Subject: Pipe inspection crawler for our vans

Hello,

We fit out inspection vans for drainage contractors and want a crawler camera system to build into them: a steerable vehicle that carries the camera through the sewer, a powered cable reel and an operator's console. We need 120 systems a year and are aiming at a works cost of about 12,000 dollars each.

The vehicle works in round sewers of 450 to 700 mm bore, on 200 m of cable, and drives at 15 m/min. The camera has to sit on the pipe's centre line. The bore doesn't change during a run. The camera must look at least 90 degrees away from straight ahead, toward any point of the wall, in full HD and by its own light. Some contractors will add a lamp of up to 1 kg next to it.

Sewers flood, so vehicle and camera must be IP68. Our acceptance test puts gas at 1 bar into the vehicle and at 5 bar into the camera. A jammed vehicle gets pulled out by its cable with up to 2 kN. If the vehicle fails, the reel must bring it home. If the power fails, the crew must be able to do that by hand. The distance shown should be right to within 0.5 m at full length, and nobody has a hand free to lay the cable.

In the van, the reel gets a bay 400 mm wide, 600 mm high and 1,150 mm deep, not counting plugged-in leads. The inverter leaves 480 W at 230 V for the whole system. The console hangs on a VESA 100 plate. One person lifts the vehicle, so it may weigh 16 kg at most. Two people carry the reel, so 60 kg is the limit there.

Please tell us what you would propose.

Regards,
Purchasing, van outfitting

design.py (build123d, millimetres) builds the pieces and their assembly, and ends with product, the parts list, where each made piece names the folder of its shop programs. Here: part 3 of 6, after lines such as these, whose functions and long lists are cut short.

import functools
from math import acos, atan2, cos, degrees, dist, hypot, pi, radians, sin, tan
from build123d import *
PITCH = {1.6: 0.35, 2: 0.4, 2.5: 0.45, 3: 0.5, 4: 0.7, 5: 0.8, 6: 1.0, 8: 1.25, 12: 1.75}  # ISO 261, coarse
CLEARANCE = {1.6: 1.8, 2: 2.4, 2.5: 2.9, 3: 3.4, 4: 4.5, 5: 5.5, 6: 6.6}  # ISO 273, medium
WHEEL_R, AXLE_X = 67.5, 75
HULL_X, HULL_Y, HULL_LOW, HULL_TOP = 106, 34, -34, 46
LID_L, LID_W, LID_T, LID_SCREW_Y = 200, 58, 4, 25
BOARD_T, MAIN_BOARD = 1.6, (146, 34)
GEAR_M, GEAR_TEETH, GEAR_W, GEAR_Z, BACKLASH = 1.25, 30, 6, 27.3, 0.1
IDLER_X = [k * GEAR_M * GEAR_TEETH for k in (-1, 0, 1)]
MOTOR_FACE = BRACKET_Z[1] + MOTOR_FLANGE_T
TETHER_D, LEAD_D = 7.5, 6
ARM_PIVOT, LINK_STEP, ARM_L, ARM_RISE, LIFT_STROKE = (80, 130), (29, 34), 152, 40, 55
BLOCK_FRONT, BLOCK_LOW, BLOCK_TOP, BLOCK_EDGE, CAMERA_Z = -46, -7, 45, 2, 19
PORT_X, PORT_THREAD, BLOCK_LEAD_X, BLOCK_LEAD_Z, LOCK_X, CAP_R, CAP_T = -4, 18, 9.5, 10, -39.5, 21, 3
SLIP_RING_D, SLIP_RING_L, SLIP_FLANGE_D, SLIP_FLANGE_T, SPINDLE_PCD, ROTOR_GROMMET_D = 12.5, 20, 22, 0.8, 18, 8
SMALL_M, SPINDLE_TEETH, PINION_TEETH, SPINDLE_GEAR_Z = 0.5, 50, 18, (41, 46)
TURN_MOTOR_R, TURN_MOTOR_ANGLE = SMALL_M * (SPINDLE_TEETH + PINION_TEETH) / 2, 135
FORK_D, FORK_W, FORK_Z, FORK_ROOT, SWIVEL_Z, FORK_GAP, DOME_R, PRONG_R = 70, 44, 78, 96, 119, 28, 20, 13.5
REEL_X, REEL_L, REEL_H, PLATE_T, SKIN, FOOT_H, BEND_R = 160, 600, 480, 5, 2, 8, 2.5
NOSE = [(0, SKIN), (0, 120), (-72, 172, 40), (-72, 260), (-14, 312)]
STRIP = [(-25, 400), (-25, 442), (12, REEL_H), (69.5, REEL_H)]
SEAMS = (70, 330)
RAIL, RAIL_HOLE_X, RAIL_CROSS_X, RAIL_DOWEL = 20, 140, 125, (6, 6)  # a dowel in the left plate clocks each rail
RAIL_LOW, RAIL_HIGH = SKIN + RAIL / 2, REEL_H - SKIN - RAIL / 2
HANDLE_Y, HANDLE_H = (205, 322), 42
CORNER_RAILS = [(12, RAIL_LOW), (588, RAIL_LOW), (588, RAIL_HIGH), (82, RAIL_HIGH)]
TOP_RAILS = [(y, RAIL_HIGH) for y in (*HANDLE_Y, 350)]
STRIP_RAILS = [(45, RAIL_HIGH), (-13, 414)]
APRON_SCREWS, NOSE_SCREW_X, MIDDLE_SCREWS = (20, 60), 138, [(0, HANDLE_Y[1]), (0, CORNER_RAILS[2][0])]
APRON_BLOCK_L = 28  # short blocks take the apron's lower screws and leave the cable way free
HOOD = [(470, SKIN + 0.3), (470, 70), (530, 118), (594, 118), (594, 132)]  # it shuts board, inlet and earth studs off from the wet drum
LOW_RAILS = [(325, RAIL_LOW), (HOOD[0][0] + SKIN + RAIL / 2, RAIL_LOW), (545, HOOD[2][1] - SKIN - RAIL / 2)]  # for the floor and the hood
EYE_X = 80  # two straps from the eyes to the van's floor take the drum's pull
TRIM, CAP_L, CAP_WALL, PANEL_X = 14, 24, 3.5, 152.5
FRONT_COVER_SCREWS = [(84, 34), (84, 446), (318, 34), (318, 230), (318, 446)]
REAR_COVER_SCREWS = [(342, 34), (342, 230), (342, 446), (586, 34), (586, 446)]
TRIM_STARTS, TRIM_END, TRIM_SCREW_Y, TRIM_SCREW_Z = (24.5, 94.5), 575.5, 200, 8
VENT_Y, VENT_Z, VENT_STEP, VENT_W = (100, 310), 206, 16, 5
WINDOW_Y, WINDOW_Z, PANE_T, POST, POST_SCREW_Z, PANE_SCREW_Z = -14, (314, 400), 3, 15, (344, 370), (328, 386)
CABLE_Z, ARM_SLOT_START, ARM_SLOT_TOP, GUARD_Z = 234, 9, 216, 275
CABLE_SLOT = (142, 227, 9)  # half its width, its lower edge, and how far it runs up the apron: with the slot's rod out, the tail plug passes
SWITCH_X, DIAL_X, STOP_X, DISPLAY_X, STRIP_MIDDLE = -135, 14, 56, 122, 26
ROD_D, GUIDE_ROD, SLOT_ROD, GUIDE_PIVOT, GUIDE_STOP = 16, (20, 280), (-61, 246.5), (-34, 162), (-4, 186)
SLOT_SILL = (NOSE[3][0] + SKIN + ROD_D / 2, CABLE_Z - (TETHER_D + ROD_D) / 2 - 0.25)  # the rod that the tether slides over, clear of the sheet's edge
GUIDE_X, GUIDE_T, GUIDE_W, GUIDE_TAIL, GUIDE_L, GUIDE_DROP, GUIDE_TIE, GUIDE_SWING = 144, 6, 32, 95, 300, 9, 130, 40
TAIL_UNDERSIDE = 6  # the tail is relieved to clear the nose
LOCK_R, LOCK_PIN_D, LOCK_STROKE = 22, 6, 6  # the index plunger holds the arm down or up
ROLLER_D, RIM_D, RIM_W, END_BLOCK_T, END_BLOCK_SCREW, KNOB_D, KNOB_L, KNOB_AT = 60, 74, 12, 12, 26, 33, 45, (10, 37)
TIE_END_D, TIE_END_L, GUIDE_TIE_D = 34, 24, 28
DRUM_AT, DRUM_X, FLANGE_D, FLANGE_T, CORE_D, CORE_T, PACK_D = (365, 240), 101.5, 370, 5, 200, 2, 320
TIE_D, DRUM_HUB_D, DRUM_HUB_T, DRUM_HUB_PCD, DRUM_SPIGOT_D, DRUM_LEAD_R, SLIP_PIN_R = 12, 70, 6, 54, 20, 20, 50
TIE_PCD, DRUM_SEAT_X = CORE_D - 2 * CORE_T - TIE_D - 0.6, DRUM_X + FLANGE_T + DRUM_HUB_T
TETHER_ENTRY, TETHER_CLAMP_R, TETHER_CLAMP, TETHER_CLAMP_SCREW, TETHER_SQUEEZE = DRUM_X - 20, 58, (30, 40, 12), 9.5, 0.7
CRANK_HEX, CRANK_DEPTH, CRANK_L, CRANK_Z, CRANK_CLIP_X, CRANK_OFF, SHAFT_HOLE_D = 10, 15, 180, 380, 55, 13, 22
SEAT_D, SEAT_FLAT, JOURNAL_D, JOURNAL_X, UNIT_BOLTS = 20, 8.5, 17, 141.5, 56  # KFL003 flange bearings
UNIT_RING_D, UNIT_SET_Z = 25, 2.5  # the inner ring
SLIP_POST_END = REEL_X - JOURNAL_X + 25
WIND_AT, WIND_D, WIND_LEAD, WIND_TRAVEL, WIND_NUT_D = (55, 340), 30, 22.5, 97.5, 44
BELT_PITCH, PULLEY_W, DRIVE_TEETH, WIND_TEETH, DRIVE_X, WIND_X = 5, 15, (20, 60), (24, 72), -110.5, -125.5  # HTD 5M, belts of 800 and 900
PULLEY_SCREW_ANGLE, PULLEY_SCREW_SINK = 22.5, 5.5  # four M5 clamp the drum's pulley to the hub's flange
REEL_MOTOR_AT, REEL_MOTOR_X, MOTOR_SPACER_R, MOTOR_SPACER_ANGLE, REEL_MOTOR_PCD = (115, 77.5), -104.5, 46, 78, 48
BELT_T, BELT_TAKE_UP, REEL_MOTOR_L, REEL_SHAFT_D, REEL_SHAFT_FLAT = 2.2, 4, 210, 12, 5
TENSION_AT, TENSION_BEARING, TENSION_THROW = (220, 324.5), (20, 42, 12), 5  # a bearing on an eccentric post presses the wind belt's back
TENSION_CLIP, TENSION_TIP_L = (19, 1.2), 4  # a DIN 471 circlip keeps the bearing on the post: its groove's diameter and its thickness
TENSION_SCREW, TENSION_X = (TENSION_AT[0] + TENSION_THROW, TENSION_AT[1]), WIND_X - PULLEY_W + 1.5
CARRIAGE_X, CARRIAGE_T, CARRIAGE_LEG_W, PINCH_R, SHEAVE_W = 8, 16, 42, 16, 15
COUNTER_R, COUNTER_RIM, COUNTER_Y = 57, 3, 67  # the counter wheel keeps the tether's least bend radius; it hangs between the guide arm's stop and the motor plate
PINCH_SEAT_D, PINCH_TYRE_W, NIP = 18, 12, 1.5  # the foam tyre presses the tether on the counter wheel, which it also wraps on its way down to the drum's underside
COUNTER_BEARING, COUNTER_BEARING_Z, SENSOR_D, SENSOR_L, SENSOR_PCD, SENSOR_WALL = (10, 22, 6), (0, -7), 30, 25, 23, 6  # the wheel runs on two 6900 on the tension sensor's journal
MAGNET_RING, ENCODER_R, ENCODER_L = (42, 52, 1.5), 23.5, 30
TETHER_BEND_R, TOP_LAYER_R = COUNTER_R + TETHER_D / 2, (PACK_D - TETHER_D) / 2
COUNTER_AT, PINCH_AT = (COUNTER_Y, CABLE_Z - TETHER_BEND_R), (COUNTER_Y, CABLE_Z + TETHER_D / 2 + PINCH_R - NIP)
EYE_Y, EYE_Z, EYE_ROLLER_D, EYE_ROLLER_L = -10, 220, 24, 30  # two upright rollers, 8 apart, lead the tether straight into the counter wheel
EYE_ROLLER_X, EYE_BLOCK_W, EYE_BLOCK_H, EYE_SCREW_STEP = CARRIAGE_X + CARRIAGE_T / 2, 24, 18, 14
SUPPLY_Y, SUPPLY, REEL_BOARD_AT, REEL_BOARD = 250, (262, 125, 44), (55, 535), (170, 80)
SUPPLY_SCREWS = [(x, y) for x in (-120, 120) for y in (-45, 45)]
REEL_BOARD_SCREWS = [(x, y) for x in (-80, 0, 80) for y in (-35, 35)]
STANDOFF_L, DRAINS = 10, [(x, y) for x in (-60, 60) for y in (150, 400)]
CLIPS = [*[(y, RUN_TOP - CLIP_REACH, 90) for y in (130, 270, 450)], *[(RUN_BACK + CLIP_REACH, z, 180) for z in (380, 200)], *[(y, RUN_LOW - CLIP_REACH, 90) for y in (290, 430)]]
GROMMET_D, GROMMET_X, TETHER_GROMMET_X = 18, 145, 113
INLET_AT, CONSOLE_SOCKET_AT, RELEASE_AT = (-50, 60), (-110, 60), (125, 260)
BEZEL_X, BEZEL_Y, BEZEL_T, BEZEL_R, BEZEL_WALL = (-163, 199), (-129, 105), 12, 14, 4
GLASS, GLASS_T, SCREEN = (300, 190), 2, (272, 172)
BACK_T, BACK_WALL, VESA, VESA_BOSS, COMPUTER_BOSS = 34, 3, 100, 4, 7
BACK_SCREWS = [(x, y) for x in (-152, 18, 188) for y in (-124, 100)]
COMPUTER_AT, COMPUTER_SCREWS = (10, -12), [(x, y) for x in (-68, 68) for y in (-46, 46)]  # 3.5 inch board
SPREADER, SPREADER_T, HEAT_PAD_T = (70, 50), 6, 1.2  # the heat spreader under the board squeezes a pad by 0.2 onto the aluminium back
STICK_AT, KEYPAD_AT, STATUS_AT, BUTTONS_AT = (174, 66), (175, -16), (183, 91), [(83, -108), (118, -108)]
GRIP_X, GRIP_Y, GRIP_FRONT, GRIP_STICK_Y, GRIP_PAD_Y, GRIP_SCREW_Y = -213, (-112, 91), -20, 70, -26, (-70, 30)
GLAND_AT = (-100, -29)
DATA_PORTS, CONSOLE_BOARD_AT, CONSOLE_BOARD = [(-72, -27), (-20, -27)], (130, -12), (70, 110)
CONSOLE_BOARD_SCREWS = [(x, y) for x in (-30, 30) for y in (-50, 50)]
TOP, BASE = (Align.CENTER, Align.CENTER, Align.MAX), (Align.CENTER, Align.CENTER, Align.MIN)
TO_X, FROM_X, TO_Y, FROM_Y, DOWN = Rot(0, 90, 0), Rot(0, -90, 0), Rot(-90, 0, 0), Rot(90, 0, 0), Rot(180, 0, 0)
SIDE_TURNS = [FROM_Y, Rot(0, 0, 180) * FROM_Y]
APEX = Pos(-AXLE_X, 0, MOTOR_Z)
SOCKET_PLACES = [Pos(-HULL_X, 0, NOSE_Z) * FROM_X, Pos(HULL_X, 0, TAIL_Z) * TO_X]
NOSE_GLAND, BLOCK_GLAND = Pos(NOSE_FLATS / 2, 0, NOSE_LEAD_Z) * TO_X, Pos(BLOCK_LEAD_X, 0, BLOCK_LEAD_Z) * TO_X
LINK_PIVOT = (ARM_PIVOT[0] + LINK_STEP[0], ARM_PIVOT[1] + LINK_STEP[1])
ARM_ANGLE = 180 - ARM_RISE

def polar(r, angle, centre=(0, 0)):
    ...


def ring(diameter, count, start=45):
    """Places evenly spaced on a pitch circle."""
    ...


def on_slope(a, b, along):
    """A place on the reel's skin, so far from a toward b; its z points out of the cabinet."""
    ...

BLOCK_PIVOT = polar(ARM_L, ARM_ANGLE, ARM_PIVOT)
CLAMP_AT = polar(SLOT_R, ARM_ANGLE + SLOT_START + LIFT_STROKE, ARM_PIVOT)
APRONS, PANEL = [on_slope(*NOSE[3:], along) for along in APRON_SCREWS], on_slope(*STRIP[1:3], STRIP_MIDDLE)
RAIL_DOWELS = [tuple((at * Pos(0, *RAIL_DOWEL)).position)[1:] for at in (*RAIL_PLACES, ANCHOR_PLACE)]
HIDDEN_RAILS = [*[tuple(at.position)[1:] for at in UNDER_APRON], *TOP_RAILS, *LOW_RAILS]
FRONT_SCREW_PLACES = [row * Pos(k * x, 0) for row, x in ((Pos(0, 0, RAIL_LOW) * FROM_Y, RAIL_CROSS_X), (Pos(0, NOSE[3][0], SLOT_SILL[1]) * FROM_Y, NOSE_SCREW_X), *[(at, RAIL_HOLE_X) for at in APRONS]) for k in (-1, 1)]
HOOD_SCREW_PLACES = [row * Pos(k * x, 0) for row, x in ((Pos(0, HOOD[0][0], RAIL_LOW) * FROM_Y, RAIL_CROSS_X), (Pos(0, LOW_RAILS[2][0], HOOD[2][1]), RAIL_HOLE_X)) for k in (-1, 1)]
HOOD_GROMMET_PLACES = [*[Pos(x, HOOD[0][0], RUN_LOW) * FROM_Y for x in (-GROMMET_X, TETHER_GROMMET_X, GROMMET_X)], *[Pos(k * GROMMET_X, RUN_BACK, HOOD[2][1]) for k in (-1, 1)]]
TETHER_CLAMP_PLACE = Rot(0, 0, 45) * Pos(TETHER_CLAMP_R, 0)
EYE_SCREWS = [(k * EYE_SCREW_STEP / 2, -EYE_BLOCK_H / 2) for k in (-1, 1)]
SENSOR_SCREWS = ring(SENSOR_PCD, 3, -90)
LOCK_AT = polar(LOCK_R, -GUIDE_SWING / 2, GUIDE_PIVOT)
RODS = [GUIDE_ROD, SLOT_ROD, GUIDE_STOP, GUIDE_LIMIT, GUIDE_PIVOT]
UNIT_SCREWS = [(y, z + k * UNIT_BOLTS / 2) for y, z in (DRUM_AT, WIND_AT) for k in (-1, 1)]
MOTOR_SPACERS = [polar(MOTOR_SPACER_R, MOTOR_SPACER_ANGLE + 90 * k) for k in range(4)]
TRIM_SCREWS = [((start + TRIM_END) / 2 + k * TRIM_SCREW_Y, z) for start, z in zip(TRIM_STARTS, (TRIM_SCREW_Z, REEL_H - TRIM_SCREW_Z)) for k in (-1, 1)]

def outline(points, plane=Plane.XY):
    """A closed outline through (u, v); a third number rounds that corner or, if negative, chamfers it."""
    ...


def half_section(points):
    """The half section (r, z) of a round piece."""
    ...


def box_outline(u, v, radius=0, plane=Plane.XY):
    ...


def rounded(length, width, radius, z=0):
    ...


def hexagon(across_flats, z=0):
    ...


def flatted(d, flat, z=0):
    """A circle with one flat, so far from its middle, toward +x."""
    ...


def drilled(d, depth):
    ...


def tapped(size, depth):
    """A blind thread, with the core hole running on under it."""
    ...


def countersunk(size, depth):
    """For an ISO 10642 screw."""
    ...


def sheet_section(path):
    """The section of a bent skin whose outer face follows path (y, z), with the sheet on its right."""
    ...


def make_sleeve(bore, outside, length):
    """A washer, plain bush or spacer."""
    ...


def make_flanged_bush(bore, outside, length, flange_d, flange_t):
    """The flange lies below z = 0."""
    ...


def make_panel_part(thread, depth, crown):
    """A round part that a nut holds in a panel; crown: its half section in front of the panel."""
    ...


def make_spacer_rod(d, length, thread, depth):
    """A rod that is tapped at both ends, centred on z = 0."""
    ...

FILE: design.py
# ---------------------------------------------------------------- reel cabinet; flat side pieces have x backward, y up
def side_plate(outward, front_opening, bores, more_screws=()):
    """outward: 1 on the right, -1 on the left; bores: the places of plain holes, by their size."""
    face = lambda points: [Pos(y, z, outward * PLATE_T) * (Pos() if outward > 0 else DOWN) for y, z in points]
    top = REEL_H - SKIN
    edge = [*[(y, z, r[0] + SKIN if r else 0) for y, z, *r in NOSE], (WINDOW_Y, WINDOW_Z[1]), *STRIP[:2], (STRIP[2][0] - SKIN, top), (REEL_L, top), (REEL_L, SKIN)]
    with BuildPart() as p:
        extrude(outline(edge), amount=outward * PLATE_T)
        for y, z in (((100, 305), front_opening), ((200, 400), (60, 125)), ((435, 555), (140, 415))):
            extrude(box_outline(y, z, 25), amount=outward * PLATE_T, mode=Mode.SUBTRACT)
        for d, places in bores.items():
            with Locations(*face(places)):
                drilled(d, PLATE_T)
        with Locations(*face([(DRUM_AT[0], DRUM_AT[1] + SLIP_PIN_R)])):
            countersunk(4, PLATE_T)
        with Locations(*face(CORNER_RAILS + STRIP_RAILS)):
            drilled(CLEARANCE[5], PLATE_T)
        with Locations(*face(HIDDEN_RAILS)):
            countersunk(5, PLATE_T)
        with Locations(*face([*RODS, SLOT_SILL, *UNIT_SCREWS, *more_screws])):
            countersunk(6, PLATE_T)
        with Locations(*face([(WINDOW_Y + PANE_T + POST / 2, z) for z in POST_SCREW_Z])):
            countersunk(4, PLATE_T)
        with Locations(*face(FRONT_COVER_SCREWS + REAR_COVER_SCREWS + TRIM_SCREWS + [clip[:2] for clip in CLIPS])):
            drilled(4, PLATE_T)
    return p.part


def make_right_plate():
    return side_plate(1, (150, 415), {SHAFT_HOLE_D: [WIND_AT], 12.1: [LOCK_AT]})


def make_left_plate():
    return side_plate(-1, (150, 290), {SHAFT_HOLE_D: [WIND_AT, DRUM_AT], 3: RAIL_DOWELS}, [TENSION_SCREW, *[(REEL_MOTOR_AT[0] + y, REEL_MOTOR_AT[1] + z) for y, z in MOTOR_SPACERS]])


def make_rail():
    with BuildPart() as p:
        Box(2 * REEL_X, RAIL, RAIL)
        with Locations(*[turn * Pos(0, 0, REEL_X) for turn in (TO_X, FROM_X)]):
            tapped(5, 13)
        with Locations(*[Pos(k * RAIL_HOLE_X, 0, RAIL / 2) for k in (-1, 0, 1)], *[Pos(k * RAIL_CROSS_X, RAIL / 2, 0) * TO_Y for k in (-1, 1)]):
            drilled(4, RAIL)
        with Locations(Pos(-REEL_X, *RAIL_DOWEL) * FROM_X):
            drilled(3.1, 6)
    return p.part


def make_apron_block():
    """Its end x = 0 lies on the side plate"""
    with BuildPart() as p:
        Box(APRON_BLOCK_L, RAIL, RAIL, align=(Align.MAX, Align.CENTER, Align.CENTER))
        with Locations(TO_X):
            tapped(5, 13)
        with Locations((RAIL_HOLE_X - REEL_X, 0, RAIL / 2)):
            drilled(4, RAIL)
    return p.part

def make_anchor_rail():
    with BuildPart() as p:
        add(make_rail())
        with Locations(*[Pos(k * EYE_X, RAIL / 2, 0) * TO_Y for k in (-1, 1)]):
            drilled(8, RAIL)
    return p.part


def make_rod():
    return make_spacer_rod(ROD_D, 2 * REEL_X, 6, 13)


def make_sill_rod():
    with BuildPart() as p:
        add(make_rod())
        with Locations(*[Pos(-ROD_D / 2, 0, k * NOSE_SCREW_X) * FROM_X for k in (-1, 1)]):
            drilled(4, ROD_D)
    return p.part


def panel(sketch, holes, size=4):
    """A flat skin with its screw holes."""
    with BuildPart() as p:
        extrude(sketch, amount=SKIN)
        with Locations(*[(u, v, SKIN) for u, v in holes]):
            drilled(CLEARANCE[size], SKIN)
    return p.part


def on_rails(*rows, x=RAIL_HOLE_X):
    return [(k * x, y) for y in rows for k in (-1, 1)]


def make_front_cover():
    front, rear, low, high, notch = SEAMS[0], SEAMS[1] - 0.5, TRIM + 0.5, REEL_H - TRIM - 0.5, CAP_L + 0.5
    edge = [(front, low), (rear, low), (rear, high), (front + notch, high), (front + notch, REEL_H - notch), (front, REEL_H - notch)]
    with BuildPart() as p:
        add(panel(outline(edge), FRONT_COVER_SCREWS))
        with BuildSketch():
            with Locations(*[(sum(VENT_Y) / 2, VENT_Z + k * VENT_STEP) for k in range(4)]):
                SlotOverall(VENT_Y[1] - VENT_Y[0], VENT_W)
        extrude(amount=SKIN, mode=Mode.SUBTRACT)
    return p.part


def make_rear_cover():
    front, low, high, notch = SEAMS[1] + 0.5, TRIM + 0.5, REEL_H - TRIM - 0.5, CAP_L + 0.5
    edge = [(front, low), (REEL_L - notch, low), (REEL_L - notch, notch), (REEL_L, notch), (REEL_L, REEL_H - notch), (REEL_L - notch, REEL_H - notch), (REEL_L - notch, high), (front, high)]
    return panel(outline(edge), REAR_COVER_SCREWS)


def make_crank_cover():
    """The left rear cover, through which the crank reaches the drum"""
    with BuildPart() as p:
        add(make_rear_cover())
        with Locations((*DRUM_AT, SKIN)):
            drilled(SHAFT_HOLE_D + 8, SKIN)
    return p.part


def make_front_top():
    return panel(box_outline((-PANEL_X, PANEL_X), (SEAMS[0], SEAMS[1] - 0.5), 1), [*on_rails(CORNER_RAILS[3][0], *HANDLE_Y), MIDDLE_SCREWS[0]])


def make_rear_top():
    return panel(box_outline((-PANEL_X, PANEL_X), (SEAMS[1] + 0.5, REEL_L), 1), [*on_rails(TOP_RAILS[2][0], CORNER_RAILS[2][0]), MIDDLE_SCREWS[1]])


def make_floor():
    screws = [*on_rails(*[y for y, z in CORNER_RAILS[:2] + LOW_RAILS[:2]]), *[(x, SUPPLY_Y + y) for x, y in SUPPLY_SCREWS]]
    with BuildPart() as p:
        add(panel(box_outline((-PANEL_X, PANEL_X), (0, REEL_L), 1), screws))
        with Locations(*[(REEL_BOARD_AT[0] + x, REEL_BOARD_AT[1] + y, SKIN) for x, y in REEL_BOARD_SCREWS]):
            drilled(CLEARANCE[3], SKIN)
        with Locations(*[(x, y, SKIN) for x, y in DRAINS]):
            drilled(8, SKIN)
    return p.part


def make_board_roof():
    """The hood over the dry room, from side plate to side plate"""
    with BuildPart() as p:
        extrude(sheet_section(HOOD), amount=REEL_X - 0.2, both=True)
        for d, places in ((CLEARANCE[4], HOOD_SCREW_PLACES), (GROMMET_D, HOOD_GROMMET_PLACES)):
            with Locations(*places):
                drilled(d, SKIN)
    return p.part


def make_roof_seal():
    """Foam tape on the hood's lip, which the back panel squeezes by a third"""
    back, top = HOOD[-1][0] + SKIN, HOOD[-1][1]
    with BuildPart() as p:
        extrude(box_outline((back, back + 3), (top - 10, top), plane=Plane.YZ), amount=REEL_X - 0.2, both=True)
    return p.part


def make_splash_guard():
    """It hangs from the front top rail, between the level wind and the drum."""
    half, narrow, step = RAIL_CROSS_X + 8, RAIL_CROSS_X, REEL_H - 50
    return panel(outline([(-narrow, GUARD_Z, 3), (half, GUARD_Z, 3), (half, REEL_H - 4), (-half, REEL_H - 4), (-half, step, 3), (-narrow, step, 3)]), on_rails(RAIL_HIGH, x=RAIL_CROSS_X))


def make_back_panel():
    with BuildPart() as p:
        add(panel(box_outline((0.2 - REEL_X, REEL_X - 0.2), (SKIN + 0.2, REEL_H - SKIN - 0.2), 1), on_rails(RAIL_LOW, RAIL_HIGH, x=RAIL_CROSS_X)))
        with Locations((*INLET_AT, SKIN)):  # IEC C14 with fuse
            Box(27.4, 31.4, SKIN, align=TOP, mode=Mode.SUBTRACT)
        for d, places in ((16.2, [CONSOLE_SOCKET_AT]), (12.2, [RELEASE_AT]), (9, on_rails(RAIL_LOW, x=EYE_X)), (6, on_rails(CRANK_Z, x=CRANK_CLIP_X))):
            with Locations(*[(x, z, SKIN) for x, z in places]):
                drilled(d, SKIN)
    return p.part


def make_front_panel():
    half, low, rise = CABLE_SLOT
    square_to = lambda slope: [tuple((slope * Pos(0, 0, z)).position)[1:] for z in (10, -10)]
    (outside, inside), (over, under) = square_to(on_slope(*NOSE[1:3], ARM_SLOT_START)), square_to(on_slope(*NOSE[3:], rise))
    with BuildPart() as p:
        extrude(sheet_section(NOSE), amount=REEL_X - 0.2, both=True)
        extrude(outline([(-100, low), (under[0], low), under, over], Plane.YZ), amount=half, both=True, mode=Mode.SUBTRACT)
        for x in (GUIDE_X - 1, -GUIDE_X - GUIDE_T - 1):
            extrude(outline([outside, inside, (inside[0], ARM_SLOT_TOP), (-100, ARM_SLOT_TOP), (-100, outside[1])], Plane.YZ.offset(x)), amount=GUIDE_T + 2, dir=(1, 0, 0), mode=Mode.SUBTRACT)
        with Locations(*FRONT_SCREW_PLACES):
            drilled(CLEARANCE[4], SKIN)
    return p.part


def make_control_strip():
    with BuildPart() as p:
        extrude(sheet_section(STRIP), amount=REEL_X - 0.2, both=True)
        for x, d in ((DIAL_X, 12.2), (STOP_X, 22.3)):
            with Locations(PANEL * Pos(x, 0)):
                drilled(d, SKIN)
        for x, width, height in ((SWITCH_X, 22.3, 26.3), (DISPLAY_X, 62.3, 28.3)):
            with Locations(PANEL * Pos(x, 0)):
                Box(width, height, SKIN, align=TOP, mode=Mode.SUBTRACT)
        with Locations(*[(x, y, REEL_H) for x, y in on_rails(STRIP_RAILS[0][0])]):
            drilled(CLEARANCE[4], SKIN)
    return p.part


def make_end_cap():
    return panel(outline([(*point, 2) for point in (*STRIP, (STRIP[3][0], STRIP[0][1]))]), STRIP_RAILS, 5)


def make_trim(start):
    """Aluminium angle from start to the rear corner, centred on z; its heel is the origin."""
    with BuildPart() as p:
        extrude(outline([(0, 0), (TRIM, 0), (TRIM, SKIN), (SKIN, SKIN), (SKIN, TRIM), (0, TRIM)]), amount=(TRIM_END - start) / 2, both=True)
        with Locations(*[Pos(0, TRIM_SCREW_Z, k * TRIM_SCREW_Y) * FROM_X for k in (-1, 1)]):
            drilled(CLEARANCE[4], SKIN)
    return p.part


def make_bottom_trim():
    return make_trim(TRIM_STARTS[0])


def make_top_trim():
    return make_trim(TRIM_STARTS[1])


def make_corner_cap():
    """Its origin is a rail's end on the side plate; it wraps over the edge toward +y."""
    edge = RAIL / 2
    with BuildPart() as p:
        section = [(-CAP_L / 2, 0), (edge, 0), (edge, -12), (edge + CAP_WALL, -12), (edge + CAP_WALL, CAP_WALL, 3), (-CAP_L / 2, CAP_WALL)]
        extrude(outline(section, Plane.YZ), amount=CAP_L / 2 - 0.2, both=True)
        with Locations((0, 0, CAP_WALL)):
            drilled(CLEARANCE[5], CAP_WALL)
    return p.part


def make_window_post():
    """Centred; the pane lies on its -y face, and the side plate on either x face."""
    middle = sum(WINDOW_Z) / 2
    with BuildPart() as p:
        Box(POST, POST, WINDOW_Z[1] - WINDOW_Z[0] - 4)
        with Locations(*[Pos(POST / 2, 0, z - middle) * TO_X for z in POST_SCREW_Z], *[Pos(0, -POST / 2, z - middle) * FROM_Y for z in PANE_SCREW_Z]):
            drilled(4, POST)
    return p.part


def make_pane():
    with BuildPart() as p:
        extrude(box_outline((0.5 - REEL_X, REEL_X - 0.5), WINDOW_Z, 1), amount=PANE_T)
        with Locations(*[(x, z, PANE_T) for x, z in on_rails(*PANE_SCREW_Z, x=REEL_X - POST / 2)]):
            drilled(5.5, PANE_T)  # room for the acrylic to grow
    return p.part


def make_handle():
    half = (HANDLE_Y[1] - HANDLE_Y[0]) / 2
    with BuildPart() as p:
        section = [(-half - 10, 0), (-half - 2, HANDLE_H, 24), (half + 2, HANDLE_H, 24), (half + 10, 0), (half - 10, 0), (half - 13, HANDLE_H - 11, 14), (13 - half, HANDLE_H - 11, 14), (10 - half, 0)]
        extrude(outline(section, Plane.YZ), amount=10, both=True)
        fillet([e for face in p.faces().filter_by(Axis.X) for e in face.edges() if e.center().Z > 0.1], 3)
        with Locations((0, -half, HANDLE_H), (0, half, HANDLE_H)):
            drilled(CLEARANCE[4], HANDLE_H)
            drilled(8, HANDLE_H - 6)
    return p.part


def make_foot():
    with BuildPart() as p:
        revolve(half_section([(2.25, 0), (12, 0), (10.5, FOOT_H, 1), (4.5, FOOT_H), (4.5, 3), (2.25, 3)]), Axis.Z)
    return p.part


def make_supply():
    with BuildPart() as p:
        extrude(rounded(*SUPPLY[:2], 3), amount=SUPPLY[2])
        with Locations(*[Pos(x, y) * DOWN for x, y in SUPPLY_SCREWS]):
            drilled(4, 8)
    return p.part


def make_reel_board():
    with BuildPart() as p:
        extrude(rounded(*REEL_BOARD, 2), amount=BOARD_T)
        with Locations(*[(x, y, BOARD_T) for x, y in REEL_BOARD_SCREWS]):
            drilled(3.2, BOARD_T)
    return p.part


# ---------------------------------------------------------------- drum and level wind; z runs across the reel
def make_drum_flange():
    clamp_screws = [TETHER_CLAMP_PLACE * Pos(k * TETHER_CLAMP_SCREW, 0) for k in (-1, 1)]
    with BuildPart() as p:
        Cylinder(FLANGE_D / 2, FLANGE_T, align=BASE)
        with Locations((0, 0, FLANGE_T)):
            drilled(DRUM_SPIGOT_D + 0.3, FLANGE_T)
            for d, places in ((CLEARANCE[6], ring(TIE_PCD, 4)), (CLEARANCE[5], ring(DRUM_HUB_PCD, 4) + ring(DRUM_HUB_PCD, 4, PULLEY_SCREW_ANGLE) + clamp_screws), (10, ring(2 * DRUM_LEAD_R, 2, 0)), (44, ring(128, 4, 0))):
                with Locations(*places):
                    drilled(d, FLANGE_T)
    return p.part


def make_drum_core():
    with BuildPart() as p:
        add(make_sleeve(CORE_D - 2 * CORE_T, CORE_D, 2 * DRUM_X))
        with Locations(Pos(CORE_D / 2, 0, DRUM_X + TETHER_ENTRY) * TO_X):  # the tether's inner end
            drilled(GROMMET_D, 3 * CORE_T)
        with Locations(*[Rot(0, 0, 45 + 90 * k) * Pos(CORE_D / 2, 0, DRUM_X) * TO_X for k in range(4)]):  # pins in the ties turn it
            drilled(3.5, 2 * CORE_T)
    return p.part


def make_tether_clamp():
    """It squeezes the tether's inner end against the flange, which is z = 0"""
    width, length, height = TETHER_CLAMP
    with BuildPart() as p:
        extrude(rounded(width, length, 2), amount=-height)
        Box(TETHER_D, length, TETHER_D - TETHER_SQUEEZE, align=TOP, mode=Mode.SUBTRACT)
        with Locations((-TETHER_CLAMP_SCREW, 0), (TETHER_CLAMP_SCREW, 0)):
            drilled(5, height)
    return p.part


def make_drum_tie():
    with BuildPart() as p:
        add(make_spacer_rod(TIE_D, 2 * DRUM_X, 6, 15))
        with Locations(Pos(TIE_D / 2, 0, 0) * TO_X):
            drilled(3, TIE_D)
    return p.part


def make_drum_hub():
    start, seat = DRUM_X + FLANGE_T, DRUM_SEAT_X
    with BuildPart() as p:
        revolve(half_section([(0, DRUM_X), (DRUM_SPIGOT_D / 2, DRUM_X, -0.5), (DRUM_SPIGOT_D / 2, start), (DRUM_HUB_D / 2, start, -0.5), (DRUM_HUB_D / 2, seat, -0.5), (SEAT_D / 2 - 0.01, seat), (SEAT_D / 2 - 0.01, JOURNAL_X, -0.4),
                              (JOURNAL_D / 2 - 0.01, JOURNAL_X), (JOURNAL_D / 2 - 0.01, REEL_X - 1, -0.8), (0, REEL_X - 1)]), Axis.Z)
        extrude(box_outline((SEAT_FLAT, SEAT_D), (-SEAT_D / 2, SEAT_D / 2), plane=Plane.XY.offset(seat)), amount=JOURNAL_X - seat, mode=Mode.SUBTRACT)
        with Locations((0, 0, seat)):
            with Locations(*ring(DRUM_HUB_PCD, 4), *ring(DRUM_HUB_PCD, 4, PULLEY_SCREW_ANGLE)):
                drilled(5, DRUM_HUB_T)
            with Locations((-DRUM_LEAD_R, 0)):
                drilled(10, DRUM_HUB_T)
        extrude(hexagon(CRANK_HEX, REEL_X - 1), amount=-CRANK_DEPTH, mode=Mode.SUBTRACT)  # for the hand crank
        with Locations((0, 0, REEL_X - 1)):
            drilled(CRANK_HEX - 0.1, CRANK_DEPTH + 3)
    return p.part


def make_tether_pack():
    """200 m of tether as it lies on the drum."""
    turns = int(2 * DRUM_X / TETHER_D)
    with BuildPart() as p:
        with BuildSketch(Plane.XZ):
            add(box_outline((CORE_D / 2, TOP_LAYER_R + 1), (0.05 - DRUM_X, DRUM_X - 0.05)))
            with Locations((TOP_LAYER_R, 0)):
                with GridLocations(0, TETHER_D, 1, turns):
                    Circle(TETHER_D / 2 - 0.1)
        revolve(axis=Axis.Z)
    return p.part


def pulley_r(teeth):
    return teeth * BELT_PITCH / (2 * pi) - 0.6


def make_pulley(teeth, outboard, bore=SEAT_D, flat=SEAT_FLAT, hub_l=PULLEY_W, openings=(6, 0)):
    """HTD 5M with one flange, outboard or inboard, so that a belt goes on from the other side."""
    r = pulley_r(teeth)
    with BuildPart() as p:
        Cylinder(r, PULLEY_W, align=BASE)
        with Locations((0, 0, PULLEY_W - 1 if outboard else 0)):
            Cylinder(r + 3, 1, align=BASE)
        Cylinder(UNIT_RING_D / 2, hub_l, align=BASE)
        extrude(flatted(bore, flat), amount=hub_l, mode=Mode.SUBTRACT)
        if teeth > 40:
            with Locations(*[Pos(0, 0, PULLEY_W) * at for at in ring(r + 14, *openings)]):
                drilled(r / 2.4, PULLEY_W)
    return p.part


def make_drum_pulley():
    with BuildPart() as p:
        add(make_pulley(DRIVE_TEETH[1], outboard=False, openings=(4, PULLEY_SCREW_ANGLE + 45)))
        with Locations(DOWN):  # a recess takes the hub's flange
            drilled(DRUM_HUB_D + 1, DRUM_SEAT_X + DRIVE_X)
        with Locations(*[Pos(0, 0, PULLEY_W) * at for at in ring(DRUM_HUB_PCD, 4, PULLEY_SCREW_ANGLE)]):
            drilled(CLEARANCE[5], PULLEY_W)
            drilled(10, PULLEY_SCREW_SINK)
    return p.part


def make_motor_pulley():
    with BuildPart() as p:
        add(make_pulley(DRIVE_TEETH[0], outboard=True, bore=REEL_SHAFT_D + 0.02, flat=REEL_SHAFT_FLAT + 0.02))
        with Locations(Pos(pulley_r(DRIVE_TEETH[0]), 0, PULLEY_W / 2) * TO_X):
            drilled(4, pulley_r(DRIVE_TEETH[0]))
    return p.part


def make_belt(*wheels):
    """Counterclockwise round wheels (centre, radius); one that presses its back has a negative radius."""
    leaves = [degrees(atan2(b[1] - a[1], b[0] - a[0]) - acos((r - q) / dist(a, b))) for (a, r), (b, q) in zip(wheels, wheels[1:] + wheels[:1])]
    with BuildPart() as p:
        with BuildSketch():
            for grow, mode in ((BELT_T, Mode.ADD), (0, Mode.SUBTRACT)):
                with BuildLine():
                    for k, (centre, r) in enumerate(wheels):
                        on, off, (last, last_r) = leaves[k - 1], leaves[k], wheels[k - 1]
                        wrap = (off - on) % 360 - 360 * (r < 0)
                        Line(polar(last_r + grow, on, last), polar(r + grow, on, centre))
                        ThreePointArc(*[polar(r + grow, angle, centre) for angle in (on, on + wrap / 2, off)])
                make_face(mode=mode)
        extrude(amount=PULLEY_W - 3)
    return p.part


def make_tension_post():
    """It stands on the left plate; a pin in its cross hole turns it about its screw."""
    (bore, _, width), shoulder = TENSION_BEARING, REEL_X + TENSION_X
    (groove_d, clip_t), tip = TENSION_CLIP, shoulder + width + TENSION_TIP_L
    with BuildPart() as p:
        revolve(half_section([(0, 0), (12.5, 0, -0.5), (12.5, shoulder, -0.5), (bore / 2 + 0.005, shoulder), (bore / 2 + 0.005, tip, -0.8), (0, tip)]), Axis.Z)
        with Locations((0, 0, shoulder + width)):
            add(make_sleeve(groove_d, bore + 1, clip_t + 0.1), mode=Mode.SUBTRACT)
        with Locations(Pos(TENSION_THROW, 0) * DOWN):
            tapped(6, 13)
        with Locations(Pos(-12.5, 0, shoulder / 2) * FROM_X):
            drilled(5, 10)
    return p.part


def make_bearing_unit():
    """KFL003 housing with its outer ring; its back is z = 0."""
    with BuildPart() as p:
        extrude(outline([(0, -41.5, 7.5), (27.6, 0, 23), (0, 41.5, 7.5), (-27.6, 0, 23)]), amount=-7)
        Cylinder(21, 13.5, align=TOP)
        drilled(UNIT_RING_D + 0.06, 13.5)
        with Locations((0, -UNIT_BOLTS / 2), (0, UNIT_BOLTS / 2)):
            drilled(7, 7)
    return p.part


def make_bearing_unit_inner():
    with BuildPart() as p:
        add(make_sleeve(JOURNAL_D, UNIT_RING_D, 16.5))
        with Locations(Pos(UNIT_RING_D / 2, 0, UNIT_SET_Z) * TO_X):
            drilled(4, UNIT_RING_D / 2)
    return p.part


def make_drum_slip_ring():
    """The stator, with the lug by which it is screwed to the side plate."""
    with BuildPart() as p:
        add(make_sleeve(50.06, 62, 24))
        extrude(box_outline((-5, 5), (27, SLIP_PIN_R + 5), 2, Plane.XY.offset(20)), amount=4)
        with Locations((0, SLIP_PIN_R, 24)):
            Cylinder(4, SLIP_POST_END - 24, align=BASE)
        with Locations((0, SLIP_PIN_R, SLIP_POST_END)):
            drilled(4, 10)
    return p.part


def make_drum_slip_rotor():
    with BuildPart() as p:
        Cylinder(25, JOURNAL_X - DRUM_SEAT_X, align=BASE)
        extrude(flatted(SEAT_D, SEAT_FLAT), amount=40, mode=Mode.SUBTRACT)
    return p.part


def make_wind_screw():
    """Self-reversing screw."""
    r, journal, slant = WIND_D / 2, JOURNAL_D / 2 - 0.01, degrees(atan2(WIND_LEAD / 2, WIND_D))
    turns = int(2 * WIND_TRAVEL / WIND_LEAD) + 1
    with BuildPart() as p:
        revolve(half_section([(0, 1 - REEL_X), (journal, 1 - REEL_X, -0.8), (journal, -JOURNAL_X), (SEAT_D / 2 - 0.01, -JOURNAL_X), (SEAT_D / 2 - 0.01, WIND_X), (r, WIND_X, -1), (r, JOURNAL_X - 1, -1),
                              (11, JOURNAL_X - 1), (11, JOURNAL_X), (journal, JOURNAL_X), (journal, REEL_X - 1, -0.8), (0, REEL_X - 1)]), Axis.Z)
        extrude(box_outline((SEAT_FLAT, SEAT_D), (-SEAT_D / 2, SEAT_D / 2), plane=Plane.XY.offset(WIND_X)), amount=-JOURNAL_X - WIND_X, mode=Mode.SUBTRACT)
        for hand in (-1, 1):
            with Locations(*[Pos(0, 0, CARRIAGE_X + CARRIAGE_T / 2 + (k - turns / 2) * WIND_LEAD) * Rot(hand * slant, 0, 0) * Pos(0, 0, -2) for k in range(turns + 1)]):
                add(make_sleeve(WIND_D - 6 + hand, WIND_D + 8, 4), mode=Mode.SUBTRACT)
    return p.part


def make_motor_plate():
    with BuildPart() as p:
        extrude(outline([(*polar(MOTOR_SPACER_R + 15, MOTOR_SPACER_ANGLE + 90 * k), 10) for k in range(4)]), amount=PLATE_T)
        with Locations((0, 0, PLATE_T)):
            drilled(32.2, PLATE_T)
        with BuildSketch():  # slots toward the drum set the belt's tension
            with Locations(*MOTOR_SPACERS):
                SlotCenterToCenter(BELT_TAKE_UP, CLEARANCE[6], rotation=MOTOR_SPACER_ANGLE - 45)
        extrude(amount=PLATE_T, mode=Mode.SUBTRACT)
        with Locations(*[at * DOWN for at in ring(REEL_MOTOR_PCD, 4, MOTOR_SPACER_ANGLE + 45)]):
            countersunk(5, PLATE_T)
    return p.part


def make_motor_spacer():
    return make_spacer_rod(TIE_D, REEL_X + REEL_MOTOR_X - PLATE_T, 6, 13)


def make_carriage():
    """Its origin is on the screw; y is up. Its toe carries the right eye roller, and its leg the counter wheel."""
    rod, pinch, counter, (eye, toe) = ((y - WIND_AT[0], z - WIND_AT[1]) for y, z in (GUIDE_ROD, PINCH_AT, COUNTER_AT, (EYE_Y, EYE_Z)))
    r, tip, sole = WIND_NUT_D / 2 + 6, eye - EYE_BLOCK_W / 2, toe - EYE_BLOCK_H
    front, back, foot = counter[0] - CARRIAGE_LEG_W / 2, counter[0] + CARRIAGE_LEG_W / 2, counter[1] - CARRIAGE_LEG_W / 2
    leg = [(front, sole, 9), (front, foot, 18), (back, foot, 18), (back, toe, 25), (r, pinch[1], 25)]
    with BuildPart() as p:
        extrude(outline([(r, r, 25), (3 - r, r, 25), (rod[0] - 18, rod[1], 30), (-24, toe, 9), (tip, toe, 2), (tip, sole, 2), *leg]), amount=CARRIAGE_T)
        for at, d, depth in (((0, 0), WIND_NUT_D, CARRIAGE_T), (rod, 20, CARRIAGE_T), (pinch, 6, CARRIAGE_T), (counter, SENSOR_D + 0.4, CARRIAGE_T - SENSOR_WALL),
                             (counter, 14, CARRIAGE_T), (polar(ENCODER_R, 90, counter), 8, CARRIAGE_T)):
            with Locations((*at, CARRIAGE_T)):
                drilled(d, depth)
        with Locations(Pos(r, 0, CARRIAGE_T / 2) * TO_X):
            drilled(4, r)
        with Locations(*[Pos(*counter) * at * DOWN for at in SENSOR_SCREWS]):
            countersunk(3, SENSOR_WALL)
        with Locations(Pos(eye, toe, CARRIAGE_T / 2) * TO_Y):
            drilled(6, toe - sole)
        with Locations(*[(eye + x, toe + y, CARRIAGE_T) for x, y in EYE_SCREWS]):
            drilled(CLEARANCE[4], CARRIAGE_T)
    return p.part


def make_eye_block():
    """It carries the left eye roller on its top, y = 0; the tether runs at z = 0"""
    end = -EYE_ROLLER_X - CARRIAGE_T / 2
    with BuildPart() as p:
        extrude(box_outline((-EYE_BLOCK_W / 2, EYE_BLOCK_W / 2), (-EYE_BLOCK_H, 0), 2, Plane.XY.offset(end)), amount=CARRIAGE_X - end)
        with Locations(Pos(0, 0, -EYE_ROLLER_X) * TO_Y):
            tapped(6, 13)
        with Locations(*[(x, y, CARRIAGE_X) for x, y in EYE_SCREWS]):
            tapped(4, 10.5)
    return p.part


def make_eye_roller():
    r, top = EYE_ROLLER_D / 2, EYE_ROLLER_L - 0.2
    with BuildPart() as p:
        revolve(half_section([(4.05, 0.2), (7, 0.2), (7, 2), (r, 2, -0.5), (r, top, -2), (4.05, top)]), Axis.Z)
    return p.part


def sheave_section(r, rim, groove_w, bore, edge):
    """Centred on z = 0."""
    half, wall = SHEAVE_W / 2, groove_w / 2
    return half_section([(bore / 2, -half, edge), (r + rim, -half, -0.5), (r + rim, -wall), (r, -wall), (r, wall), (r + rim, wall), (r + rim, half, -0.5), (bore / 2, half, edge)])


def make_counter_wheel():
    (_, seat, width), half = COUNTER_BEARING, SHEAVE_W / 2
    with BuildPart() as p:
        revolve(sheave_section(COUNTER_R, COUNTER_RIM, TETHER_D + 0.8, seat - 2, 0), Axis.Z)
        with Locations((0, 0, half)):
            drilled(seat - 0.01, half - COUNTER_BEARING_Z[0])
            drilled(MAGNET_RING[1] + 0.1, MAGNET_RING[2])
        with Locations(Pos(0, 0, -half) * DOWN):
            drilled(seat - 0.01, half + COUNTER_BEARING_Z[1] + width)
    return p.part


def make_tension_sensor():
    """It measures the force across its journal; its face is z = 0."""
    shoulder, end = (CARRIAGE_X + SENSOR_WALL - z for z in (COUNTER_BEARING_Z[0] + COUNTER_BEARING[2], COUNTER_BEARING_Z[1]))
    journal = COUNTER_BEARING[0] / 2 - 0.005
    with BuildPart() as p:
        revolve(half_section([(0, -SENSOR_L), (SENSOR_D / 2, -SENSOR_L, -1), (SENSOR_D / 2, 0), (6.2, 0), (6.2, shoulder), (journal, shoulder), (journal, end + 0.05, -0.4), (0, end + 0.05)]), Axis.Z)
        with Locations(*SENSOR_SCREWS):
            drilled(3, 6)
        with Locations((0, 0, end + 0.05)):
            drilled(4, 9)
    return p.part


def make_pinch_roller():
    with BuildPart() as p:
        revolve(sheave_section(PINCH_SEAT_D / 2, 1, PINCH_TYRE_W, 8.1, -0.3), Axis.Z)
    return p.part


# ---------------------------------------------------------------- guide arm; the origin is its pivot, x backward, y up
def make_guide_arm():
    half = GUIDE_W / 2
    with BuildPart() as p:
        extrude(outline([(30, -half, 6), (42, -TAIL_UNDERSIDE, 8), (GUIDE_TAIL, -TAIL_UNDERSIDE, 3), (GUIDE_TAIL, half, 3), (-GUIDE_L - 14, half, 6), (-GUIDE_L - 14, -half - GUIDE_DROP, 6), (-GUIDE_L + 40, -half - GUIDE_DROP, 20), (-GUIDE_L + 70, -half, 20)]), amount=GUIDE_T)
        with Locations((0, 0, GUIDE_T)):
            drilled(20, GUIDE_T)
            with Locations((-GUIDE_TIE, 0), (-GUIDE_L, -GUIDE_DROP), (END_BLOCK_SCREW - GUIDE_L, -GUIDE_DROP)):
                drilled(CLEARANCE[6], GUIDE_T)
            with Locations(*[polar(LOCK_R, k * GUIDE_SWING / 2) for k in (-1, 1)]):  # wide enough that the lowered arm rests on its stop
                drilled(LOCK_PIN_D + 0.4, GUIDE_T)
    return p.part


def make_guide_bush():
    return make_flanged_bush(ROD_D + 0.1, 20.04, GUIDE_T, 22, REEL_X - GUIDE_X - GUIDE_T - 0.2)


def make_guide_tie():
    return make_spacer_rod(GUIDE_TIE_D, 2 * GUIDE_X, 6, 13)


def make_tie_end():
    """A sleeve that is pressed on each end of the guide tie."""
    r, bore = TIE_END_D / 2, GUIDE_TIE_D / 2 - 0.045
    with BuildPart() as p:
        revolve(half_section([(bore, 0, -0.5), (r, 0, -1), (r, TIE_END_L, -1), (bore, TIE_END_L, -0.5)]), Axis.Z)
    return p.part


def make_roller_axle():
    return make_spacer_rod(ROD_D, 2 * GUIDE_X, 6, 13)


def make_end_block():
    """It sits on the axle behind the guide roller's rim, with a post for an upright roller."""
    (x, top), half, rear = KNOB_AT, GUIDE_W / 2, END_BLOCK_SCREW + 10
    with BuildPart() as p:
        extrude(outline([(-half, -half, 10), (rear, -half, 6), (rear, half, 6), (2 * x, half, 5.5), (2 * x, top, 3), (0, top, 3), (0, half, 5.5), (-half, half, 10)]), amount=END_BLOCK_T / 2, both=True)
        with Locations((0, 0, END_BLOCK_T / 2)):
            drilled(ROD_D + 0.1, END_BLOCK_T)
            with Locations((END_BLOCK_SCREW, 0)):
                drilled(6, END_BLOCK_T)
        with Locations(Pos(x, top, 0) * TO_Y):
            tapped(6, 13)
    return p.part


def make_guide_roller():
    """A spool: its rims turn with the tether, keep it off the end blocks, and reach to 2 under the side rollers."""
    half, bore = GUIDE_X - END_BLOCK_T - 0.7, ROD_D / 2 + 0.15
    end = [(ROLLER_D / 2, half - RIM_W, -1.5), (RIM_D / 2, half - RIM_W, 3), (RIM_D / 2, half, -1), (bore, half, -0.5)]
    with BuildPart() as p:
        revolve(half_section([*[(r, -z, edge) for r, z, edge in end[::-1]], *end]), Axis.Z)
    return p.part

def make_side_roller():
    r = KNOB_D / 2
    with BuildPart() as p:
        revolve(half_section([(4.05, 0.2), (6, 0.2), (6, 2), (r, 2, -0.5), (r, KNOB_L + 1, -2), (7, KNOB_L + 1), (7, 39.8), (4.05, 39.8)]), Axis.Z)
    return p.part


def make_plunger():
    """The body of a sprung index plunger; its collar bears on z = 0."""
    depth = REEL_X + PLATE_T - GUIDE_X - GUIDE_T - 1
    with BuildPart() as p:
        add(make_panel_part(12, depth, [(8, 0), (7, 8), (0, 8)]))
        Cylinder(LOCK_PIN_D / 2 + 0.02, 2 * depth, mode=Mode.SUBTRACT)
    return p.part


def make_plunger_knob():
    r, tip = LOCK_PIN_D / 2, GUIDE_X + 1 - REEL_X - PLATE_T
    with BuildPart() as p:
        revolve(half_section([(0, tip), (r, tip, -0.6), (r, 8), (7, 8), (12, 10), (12, 22, 3), (0, 22)]), Axis.Z)
    return p.part


# ---------------------------------------------------------------- console
def make_bezel():
    inner = [(a + 10, b - 10) for a, b in (BEZEL_X, BEZEL_Y)]
    with BuildPart() as p:
        extrude(box_outline(BEZEL_X, BEZEL_Y, BEZEL_R), amount=-BEZEL_T)
        chamfer(p.edges().group_by(Axis.Z)[-1], 2)
        extrude(box_outline(*inner, 7, Plane.XY.offset(-BEZEL_WALL)), amount=-BEZEL_T, mode=Mode.SUBTRACT)
        extrude(rounded(*GLASS, 3.2), amount=-GLASS_T, mode=Mode.SUBTRACT)
        extrude(rounded(*SCREEN, 7), amount=-BEZEL_WALL, mode=Mode.SUBTRACT)
        for d, places in ((16.2, [STICK_AT]), (12.2, BUTTONS_AT), (8, [KEYPAD_AT]), (3.1, [STATUS_AT])):
            with Locations(*places):
                drilled(d, BEZEL_WALL)
        with Locations(*[Pos(x, y, -BEZEL_T) * DOWN for x, y in BACK_SCREWS]):
            tapped(3, 7)
    return p.part


def make_console_back():
    """Its rim, which lies on the bezel, is z = 0."""
    (left, right), middle = (BEZEL_X[0] + BACK_WALL, BEZEL_X[1] - BACK_WALL), sum(BEZEL_X) / 2
    lands = [(left, 10, 6.5), (left + 16, 10, 10), (left + 32, BACK_WALL, 10), (middle - 24, BACK_WALL, 10), (middle - 8, 10, 10)]  # for the screws
    lands += [(left + right - x, inset, r) for x, inset, r in lands[::-1]]
    room = [(x, BEZEL_Y[0] + inset, r) for x, inset, r in lands] + [(x, BEZEL_Y[1] - inset, r) for x, inset, r in lands[::-1]]
    floor = BACK_WALL - BACK_T
    vesa = [(COMPUTER_AT[0] + x, COMPUTER_AT[1] + y) for x, y in on_rails(-VESA / 2, VESA / 2, x=VESA / 2)]
    bosses = [(at[0] + x, at[1] + y) for at, screws in ((COMPUTER_AT, COMPUTER_SCREWS), (CONSOLE_BOARD_AT, CONSOLE_BOARD_SCREWS)) for x, y in screws]
    with BuildPart() as p:
        extrude(box_outline(BEZEL_X, BEZEL_Y, BEZEL_R), amount=-BACK_T)
        chamfer(p.edges().group_by(Axis.Z)[0], 2)
        extrude(outline(room), amount=floor, mode=Mode.SUBTRACT)
        for places, height in ((vesa, VESA_BOSS), (bosses, COMPUTER_BOSS)):
            with Locations(*[(x, y, floor) for x, y in places]):
                Cylinder(4.5, height, align=BASE)
        with Locations(*[Pos(x, y, -BACK_T) * DOWN for x, y in BACK_SCREWS]):
            drilled(CLEARANCE[3], BACK_T)
            drilled(6.2, BACK_T - 6)
        with Locations(*[Pos(x, y, -BACK_T) * DOWN for x, y in vesa]):  # VESA 100
            drilled(4, BACK_WALL + VESA_BOSS)
        with Locations(*[(x, y, floor + COMPUTER_BOSS) for x, y in bosses]):
            tapped(3, 6)
        for d, places in ((12.3, [GLAND_AT]), (22.3, DATA_PORTS)):
            with Locations(*[Pos(BEZEL_X[1], y, z + BEZEL_T) * TO_X for y, z in places]):
                drilled(d, BACK_WALL)
        for d, rows in ((CLEARANCE[3], GRIP_SCREW_Y), (10, [GRIP_PAD_Y])):
            with Locations(*[Pos(BEZEL_X[0], y, grip_middle() + BEZEL_T) * FROM_X for y in rows]):
                drilled(d, BACK_WALL)
    return p.part


def grip_middle():
    return (GRIP_FRONT - BEZEL_T - BACK_T + 3) / 2


def make_grip():
    low, high = GRIP_Y
    depth = BEZEL_T + BACK_T - 3 + GRIP_FRONT
    plan = lambda inset: [(BEZEL_X[0], low + inset), (BEZEL_X[0], high - inset), (GRIP_X + inset, high - inset, 14 - inset), (GRIP_X + inset, low + inset, 14 - inset)]
    with BuildPart() as p:
        extrude(outline(plan(0), Plane.XY.offset(GRIP_FRONT)), amount=-depth)
        fillet([e for face in p.faces().filter_by(Axis.Z) for e in face.edges() if e.center().X < BEZEL_X[0] - 1], 2.5)
        extrude(outline(plan(BACK_WALL), Plane.XY.offset(GRIP_FRONT - BACK_WALL)), amount=2 * BACK_WALL - depth, mode=Mode.SUBTRACT)
        with Locations(*[Pos(BEZEL_X[0], y, grip_middle()) * TO_X for y in GRIP_SCREW_Y]):  # for M3 inserts
            Box(depth - 2, 9, 10, align=TOP)
            drilled(4, 7)
        for d, y in ((16.2, GRIP_STICK_Y), (8, GRIP_PAD_Y)):
            with Locations(((GRIP_X + BEZEL_X[0]) / 2, y, GRIP_FRONT)):
                drilled(d, BACK_WALL)
    return p.part


def make_screen():
    """12.1 inch panel behind its touch glass."""
    with BuildPart() as p:
        extrude(rounded(GLASS[0] - 2.2, GLASS[1] - 2.2, 2), amount=-GLASS_T)
        extrude(rounded(SCREEN[0] - 1, SCREEN[1] - 1, 7, -GLASS_T), amount=-8)
        extrude(rounded(262, 164, 1), amount=-0.2, mode=Mode.SUBTRACT)
    return p.part


def make_keypad(width, length, rows, singles=()):
    with BuildPart() as p:
        extrude(rounded(width, length, 3), amount=0.8)
        with BuildSketch(Plane.XY.offset(0.8)):
            with Locations(*[(k * width / 4.4, y) for y in rows for k in (-1, 1)], *[(0, y) for y in singles]):
                RectangleRounded(width / 3, 11, 3)
        extrude(amount=0.8)
    return p.part


def make_computer():
    with BuildPart() as p:
        extrude(rounded(146, 102, 2), amount=BOARD_T)
        extrude(rounded(*SPREADER, 2), amount=-SPREADER_T)
        with Locations((-25, -43, BOARD_T), (0, -43, BOARD_T), (25, -43, BOARD_T)):
            Box(16, 14, 9, align=BASE)
        with Locations(*[(x, y, BOARD_T) for x, y in COMPUTER_SCREWS]):
            drilled(3.2, BOARD_T)
    return p.part


def make_thermal_pad():
    with BuildPart() as p:
        extrude(rounded(*SPREADER, 2), amount=HEAT_PAD_T)
    return p.part


def make_console_board():
    with BuildPart() as p:
        extrude(rounded(*CONSOLE_BOARD, 2), amount=BOARD_T)
        with Locations(*[(x, y, BOARD_T) for x, y in CONSOLE_BOARD_SCREWS]):
            drilled(3.2, BOARD_T)
    return p.part


def make_data_socket(width, height):
    with BuildPart() as p:
        add(make_panel_part(22, 25, [(13, 0), (13, 2.5, -0.8), (0, 2.5)]))
        extrude(rounded(width, height, 0.5, 2.5), amount=-12, mode=Mode.SUBTRACT)
    return p.part


# ---------------------------------------------------------------- words for the product
def spot(place, point=(0, 0, 0)):
    return [round(v, 3) for v in (place * Pos(*point)).position]


def way(place, direction=(0, 0, 1)):
    return [round(v, 5) for v in ((place * Pos(*direction)).position - place.position).normalized()]


def some(name, count, batch=0):
    """The names of a batch of copies: the first count of them, the second count, and so on."""
    return [f"{name}-{batch * count + k + 1}" for k in range(count)]


def one(*names, number=1):
    return [f"{name}-{number}" for name in names]


def put(copies, place=None, direction=(0, 0, 1), travel=60):
    return {"put": copies, "from": way(place, direction), "travel": travel} if place else {"put": copies}


def group(name, *steps):
    return {"group": name, "steps": list(steps)}


def hinge(name, on, place, moves=None, **more):
    return {"name": name, "type": "hinge", "on": on, "moves": moves or name, "at": spot(place), "axis": way(place), **more}


def couple(follows, drive, ratio, *between, **more):
    return {"follows": follows, "drive": drive, "ratio": ratio, "between": list(between), **more}


def cable(d, finish, *runs):
    """runs: a body, a frame, and the points and directions of the cable in that frame."""
    return {"d": d, "finish": finish, "through": [[body, spot(place, point), way(place, heading)] for body, place, *stops in runs for point, heading in stops]}


def thread(d, start, end, male=False, at=(0, 0), pitch=None):
    return {"male": male, "d": d, "pitch": pitch or PITCH[d], "from": [*at, start], "to": [*at, end]}


def face_threads(size, diameter, count, start):
    return [thread(size, 0, -2 * size, at=tuple(at.position)[:2]) for at in ring(diameter, count, start)]


def made(material, finish, *names, **more):
    return {name: {"folder": name.lower().replace(" ", "_"), "material": material, "finish": finish, **more} for name in names}


def bought(what, *names, **more):
    return {name: {"bought": what, **more} for name in names}


def fastener(size, *names, finish="stainless steel"):
    """A2 stainless; screws in the crawler and in what turns are fitted with thread locker."""
    return bought(size, *names, finish=finish, material="stainless steel 304")


def unit(what, finish, material, grams, *names, **more):
    return bought(what, *names, finish=finish, material=material, grams=grams, **more)


if __name__ == "__main__":
    chassis = Pos(0, 0, WHEEL_R)
    reel = Pos(890, -70, FOOT_H) * Rot(0, 0, -78)
    console = Pos(428, 105, 469) * Rot(0, 0, -18) * FROM_Y  # on the van's wall

    sides = [chassis * turn for turn in SIDE_TURNS]
    axles = [side * Pos(x, 0) for side in sides for x in (-AXLE_X, AXLE_X)]
    idlers = [side * Pos(x, 0) * Rot(0, 0, 180 / GEAR_TEETH * bool(x)) for side in sides for x in IDLER_X]
    pinions = [side * APEX * TO_X for side in sides]
    motors = [at * Pos(0, 0, MOTOR_FACE) * DOWN for at in pinions]
    nose, tail = (chassis * at for at in SOCKET_PLACES)
    lid = chassis * Pos(0, 0, HULL_TOP - LID_T)

    across_lift = lambda x, z: chassis * Pos(x, 0, z) * FROM_Y
    link_top = (BLOCK_PIVOT[0] + LINK_STEP[0], BLOCK_PIVOT[1] + LINK_STEP[1])
    pivots = [across_lift(*at) for at in (ARM_PIVOT, BLOCK_PIVOT, LINK_PIVOT, link_top)]
    arms, links = (at * Rot(0, 0, ARM_ANGLE) for at in pivots[::2])
    both = lambda at, z: [at * turn * Pos(0, 0, z) for turn in (Pos(), DOWN)]
    clamp = across_lift(*CLAMP_AT)
    block = chassis * Pos(BLOCK_PIVOT[0], 0, BLOCK_PIVOT[1])
    port = block * Pos(PORT_X, 0, BLOCK_TOP)
    lead_glands = [nose * NOSE_GLAND, block * BLOCK_GLAND]

    camera = block * Pos(BLOCK_FRONT, 0, CAMERA_Z) * FROM_X
    head = camera * Pos(0, 0, SWIVEL_Z)
    spindle = camera * Rot(0, 0, TURN_MOTOR_ANGLE)
    slip_ring = spindle * Pos(0, 0, SPINDLE_GEAR_Z[1] - SLIP_RING_L)
    prongs = [head * TO_X, head * FROM_X]
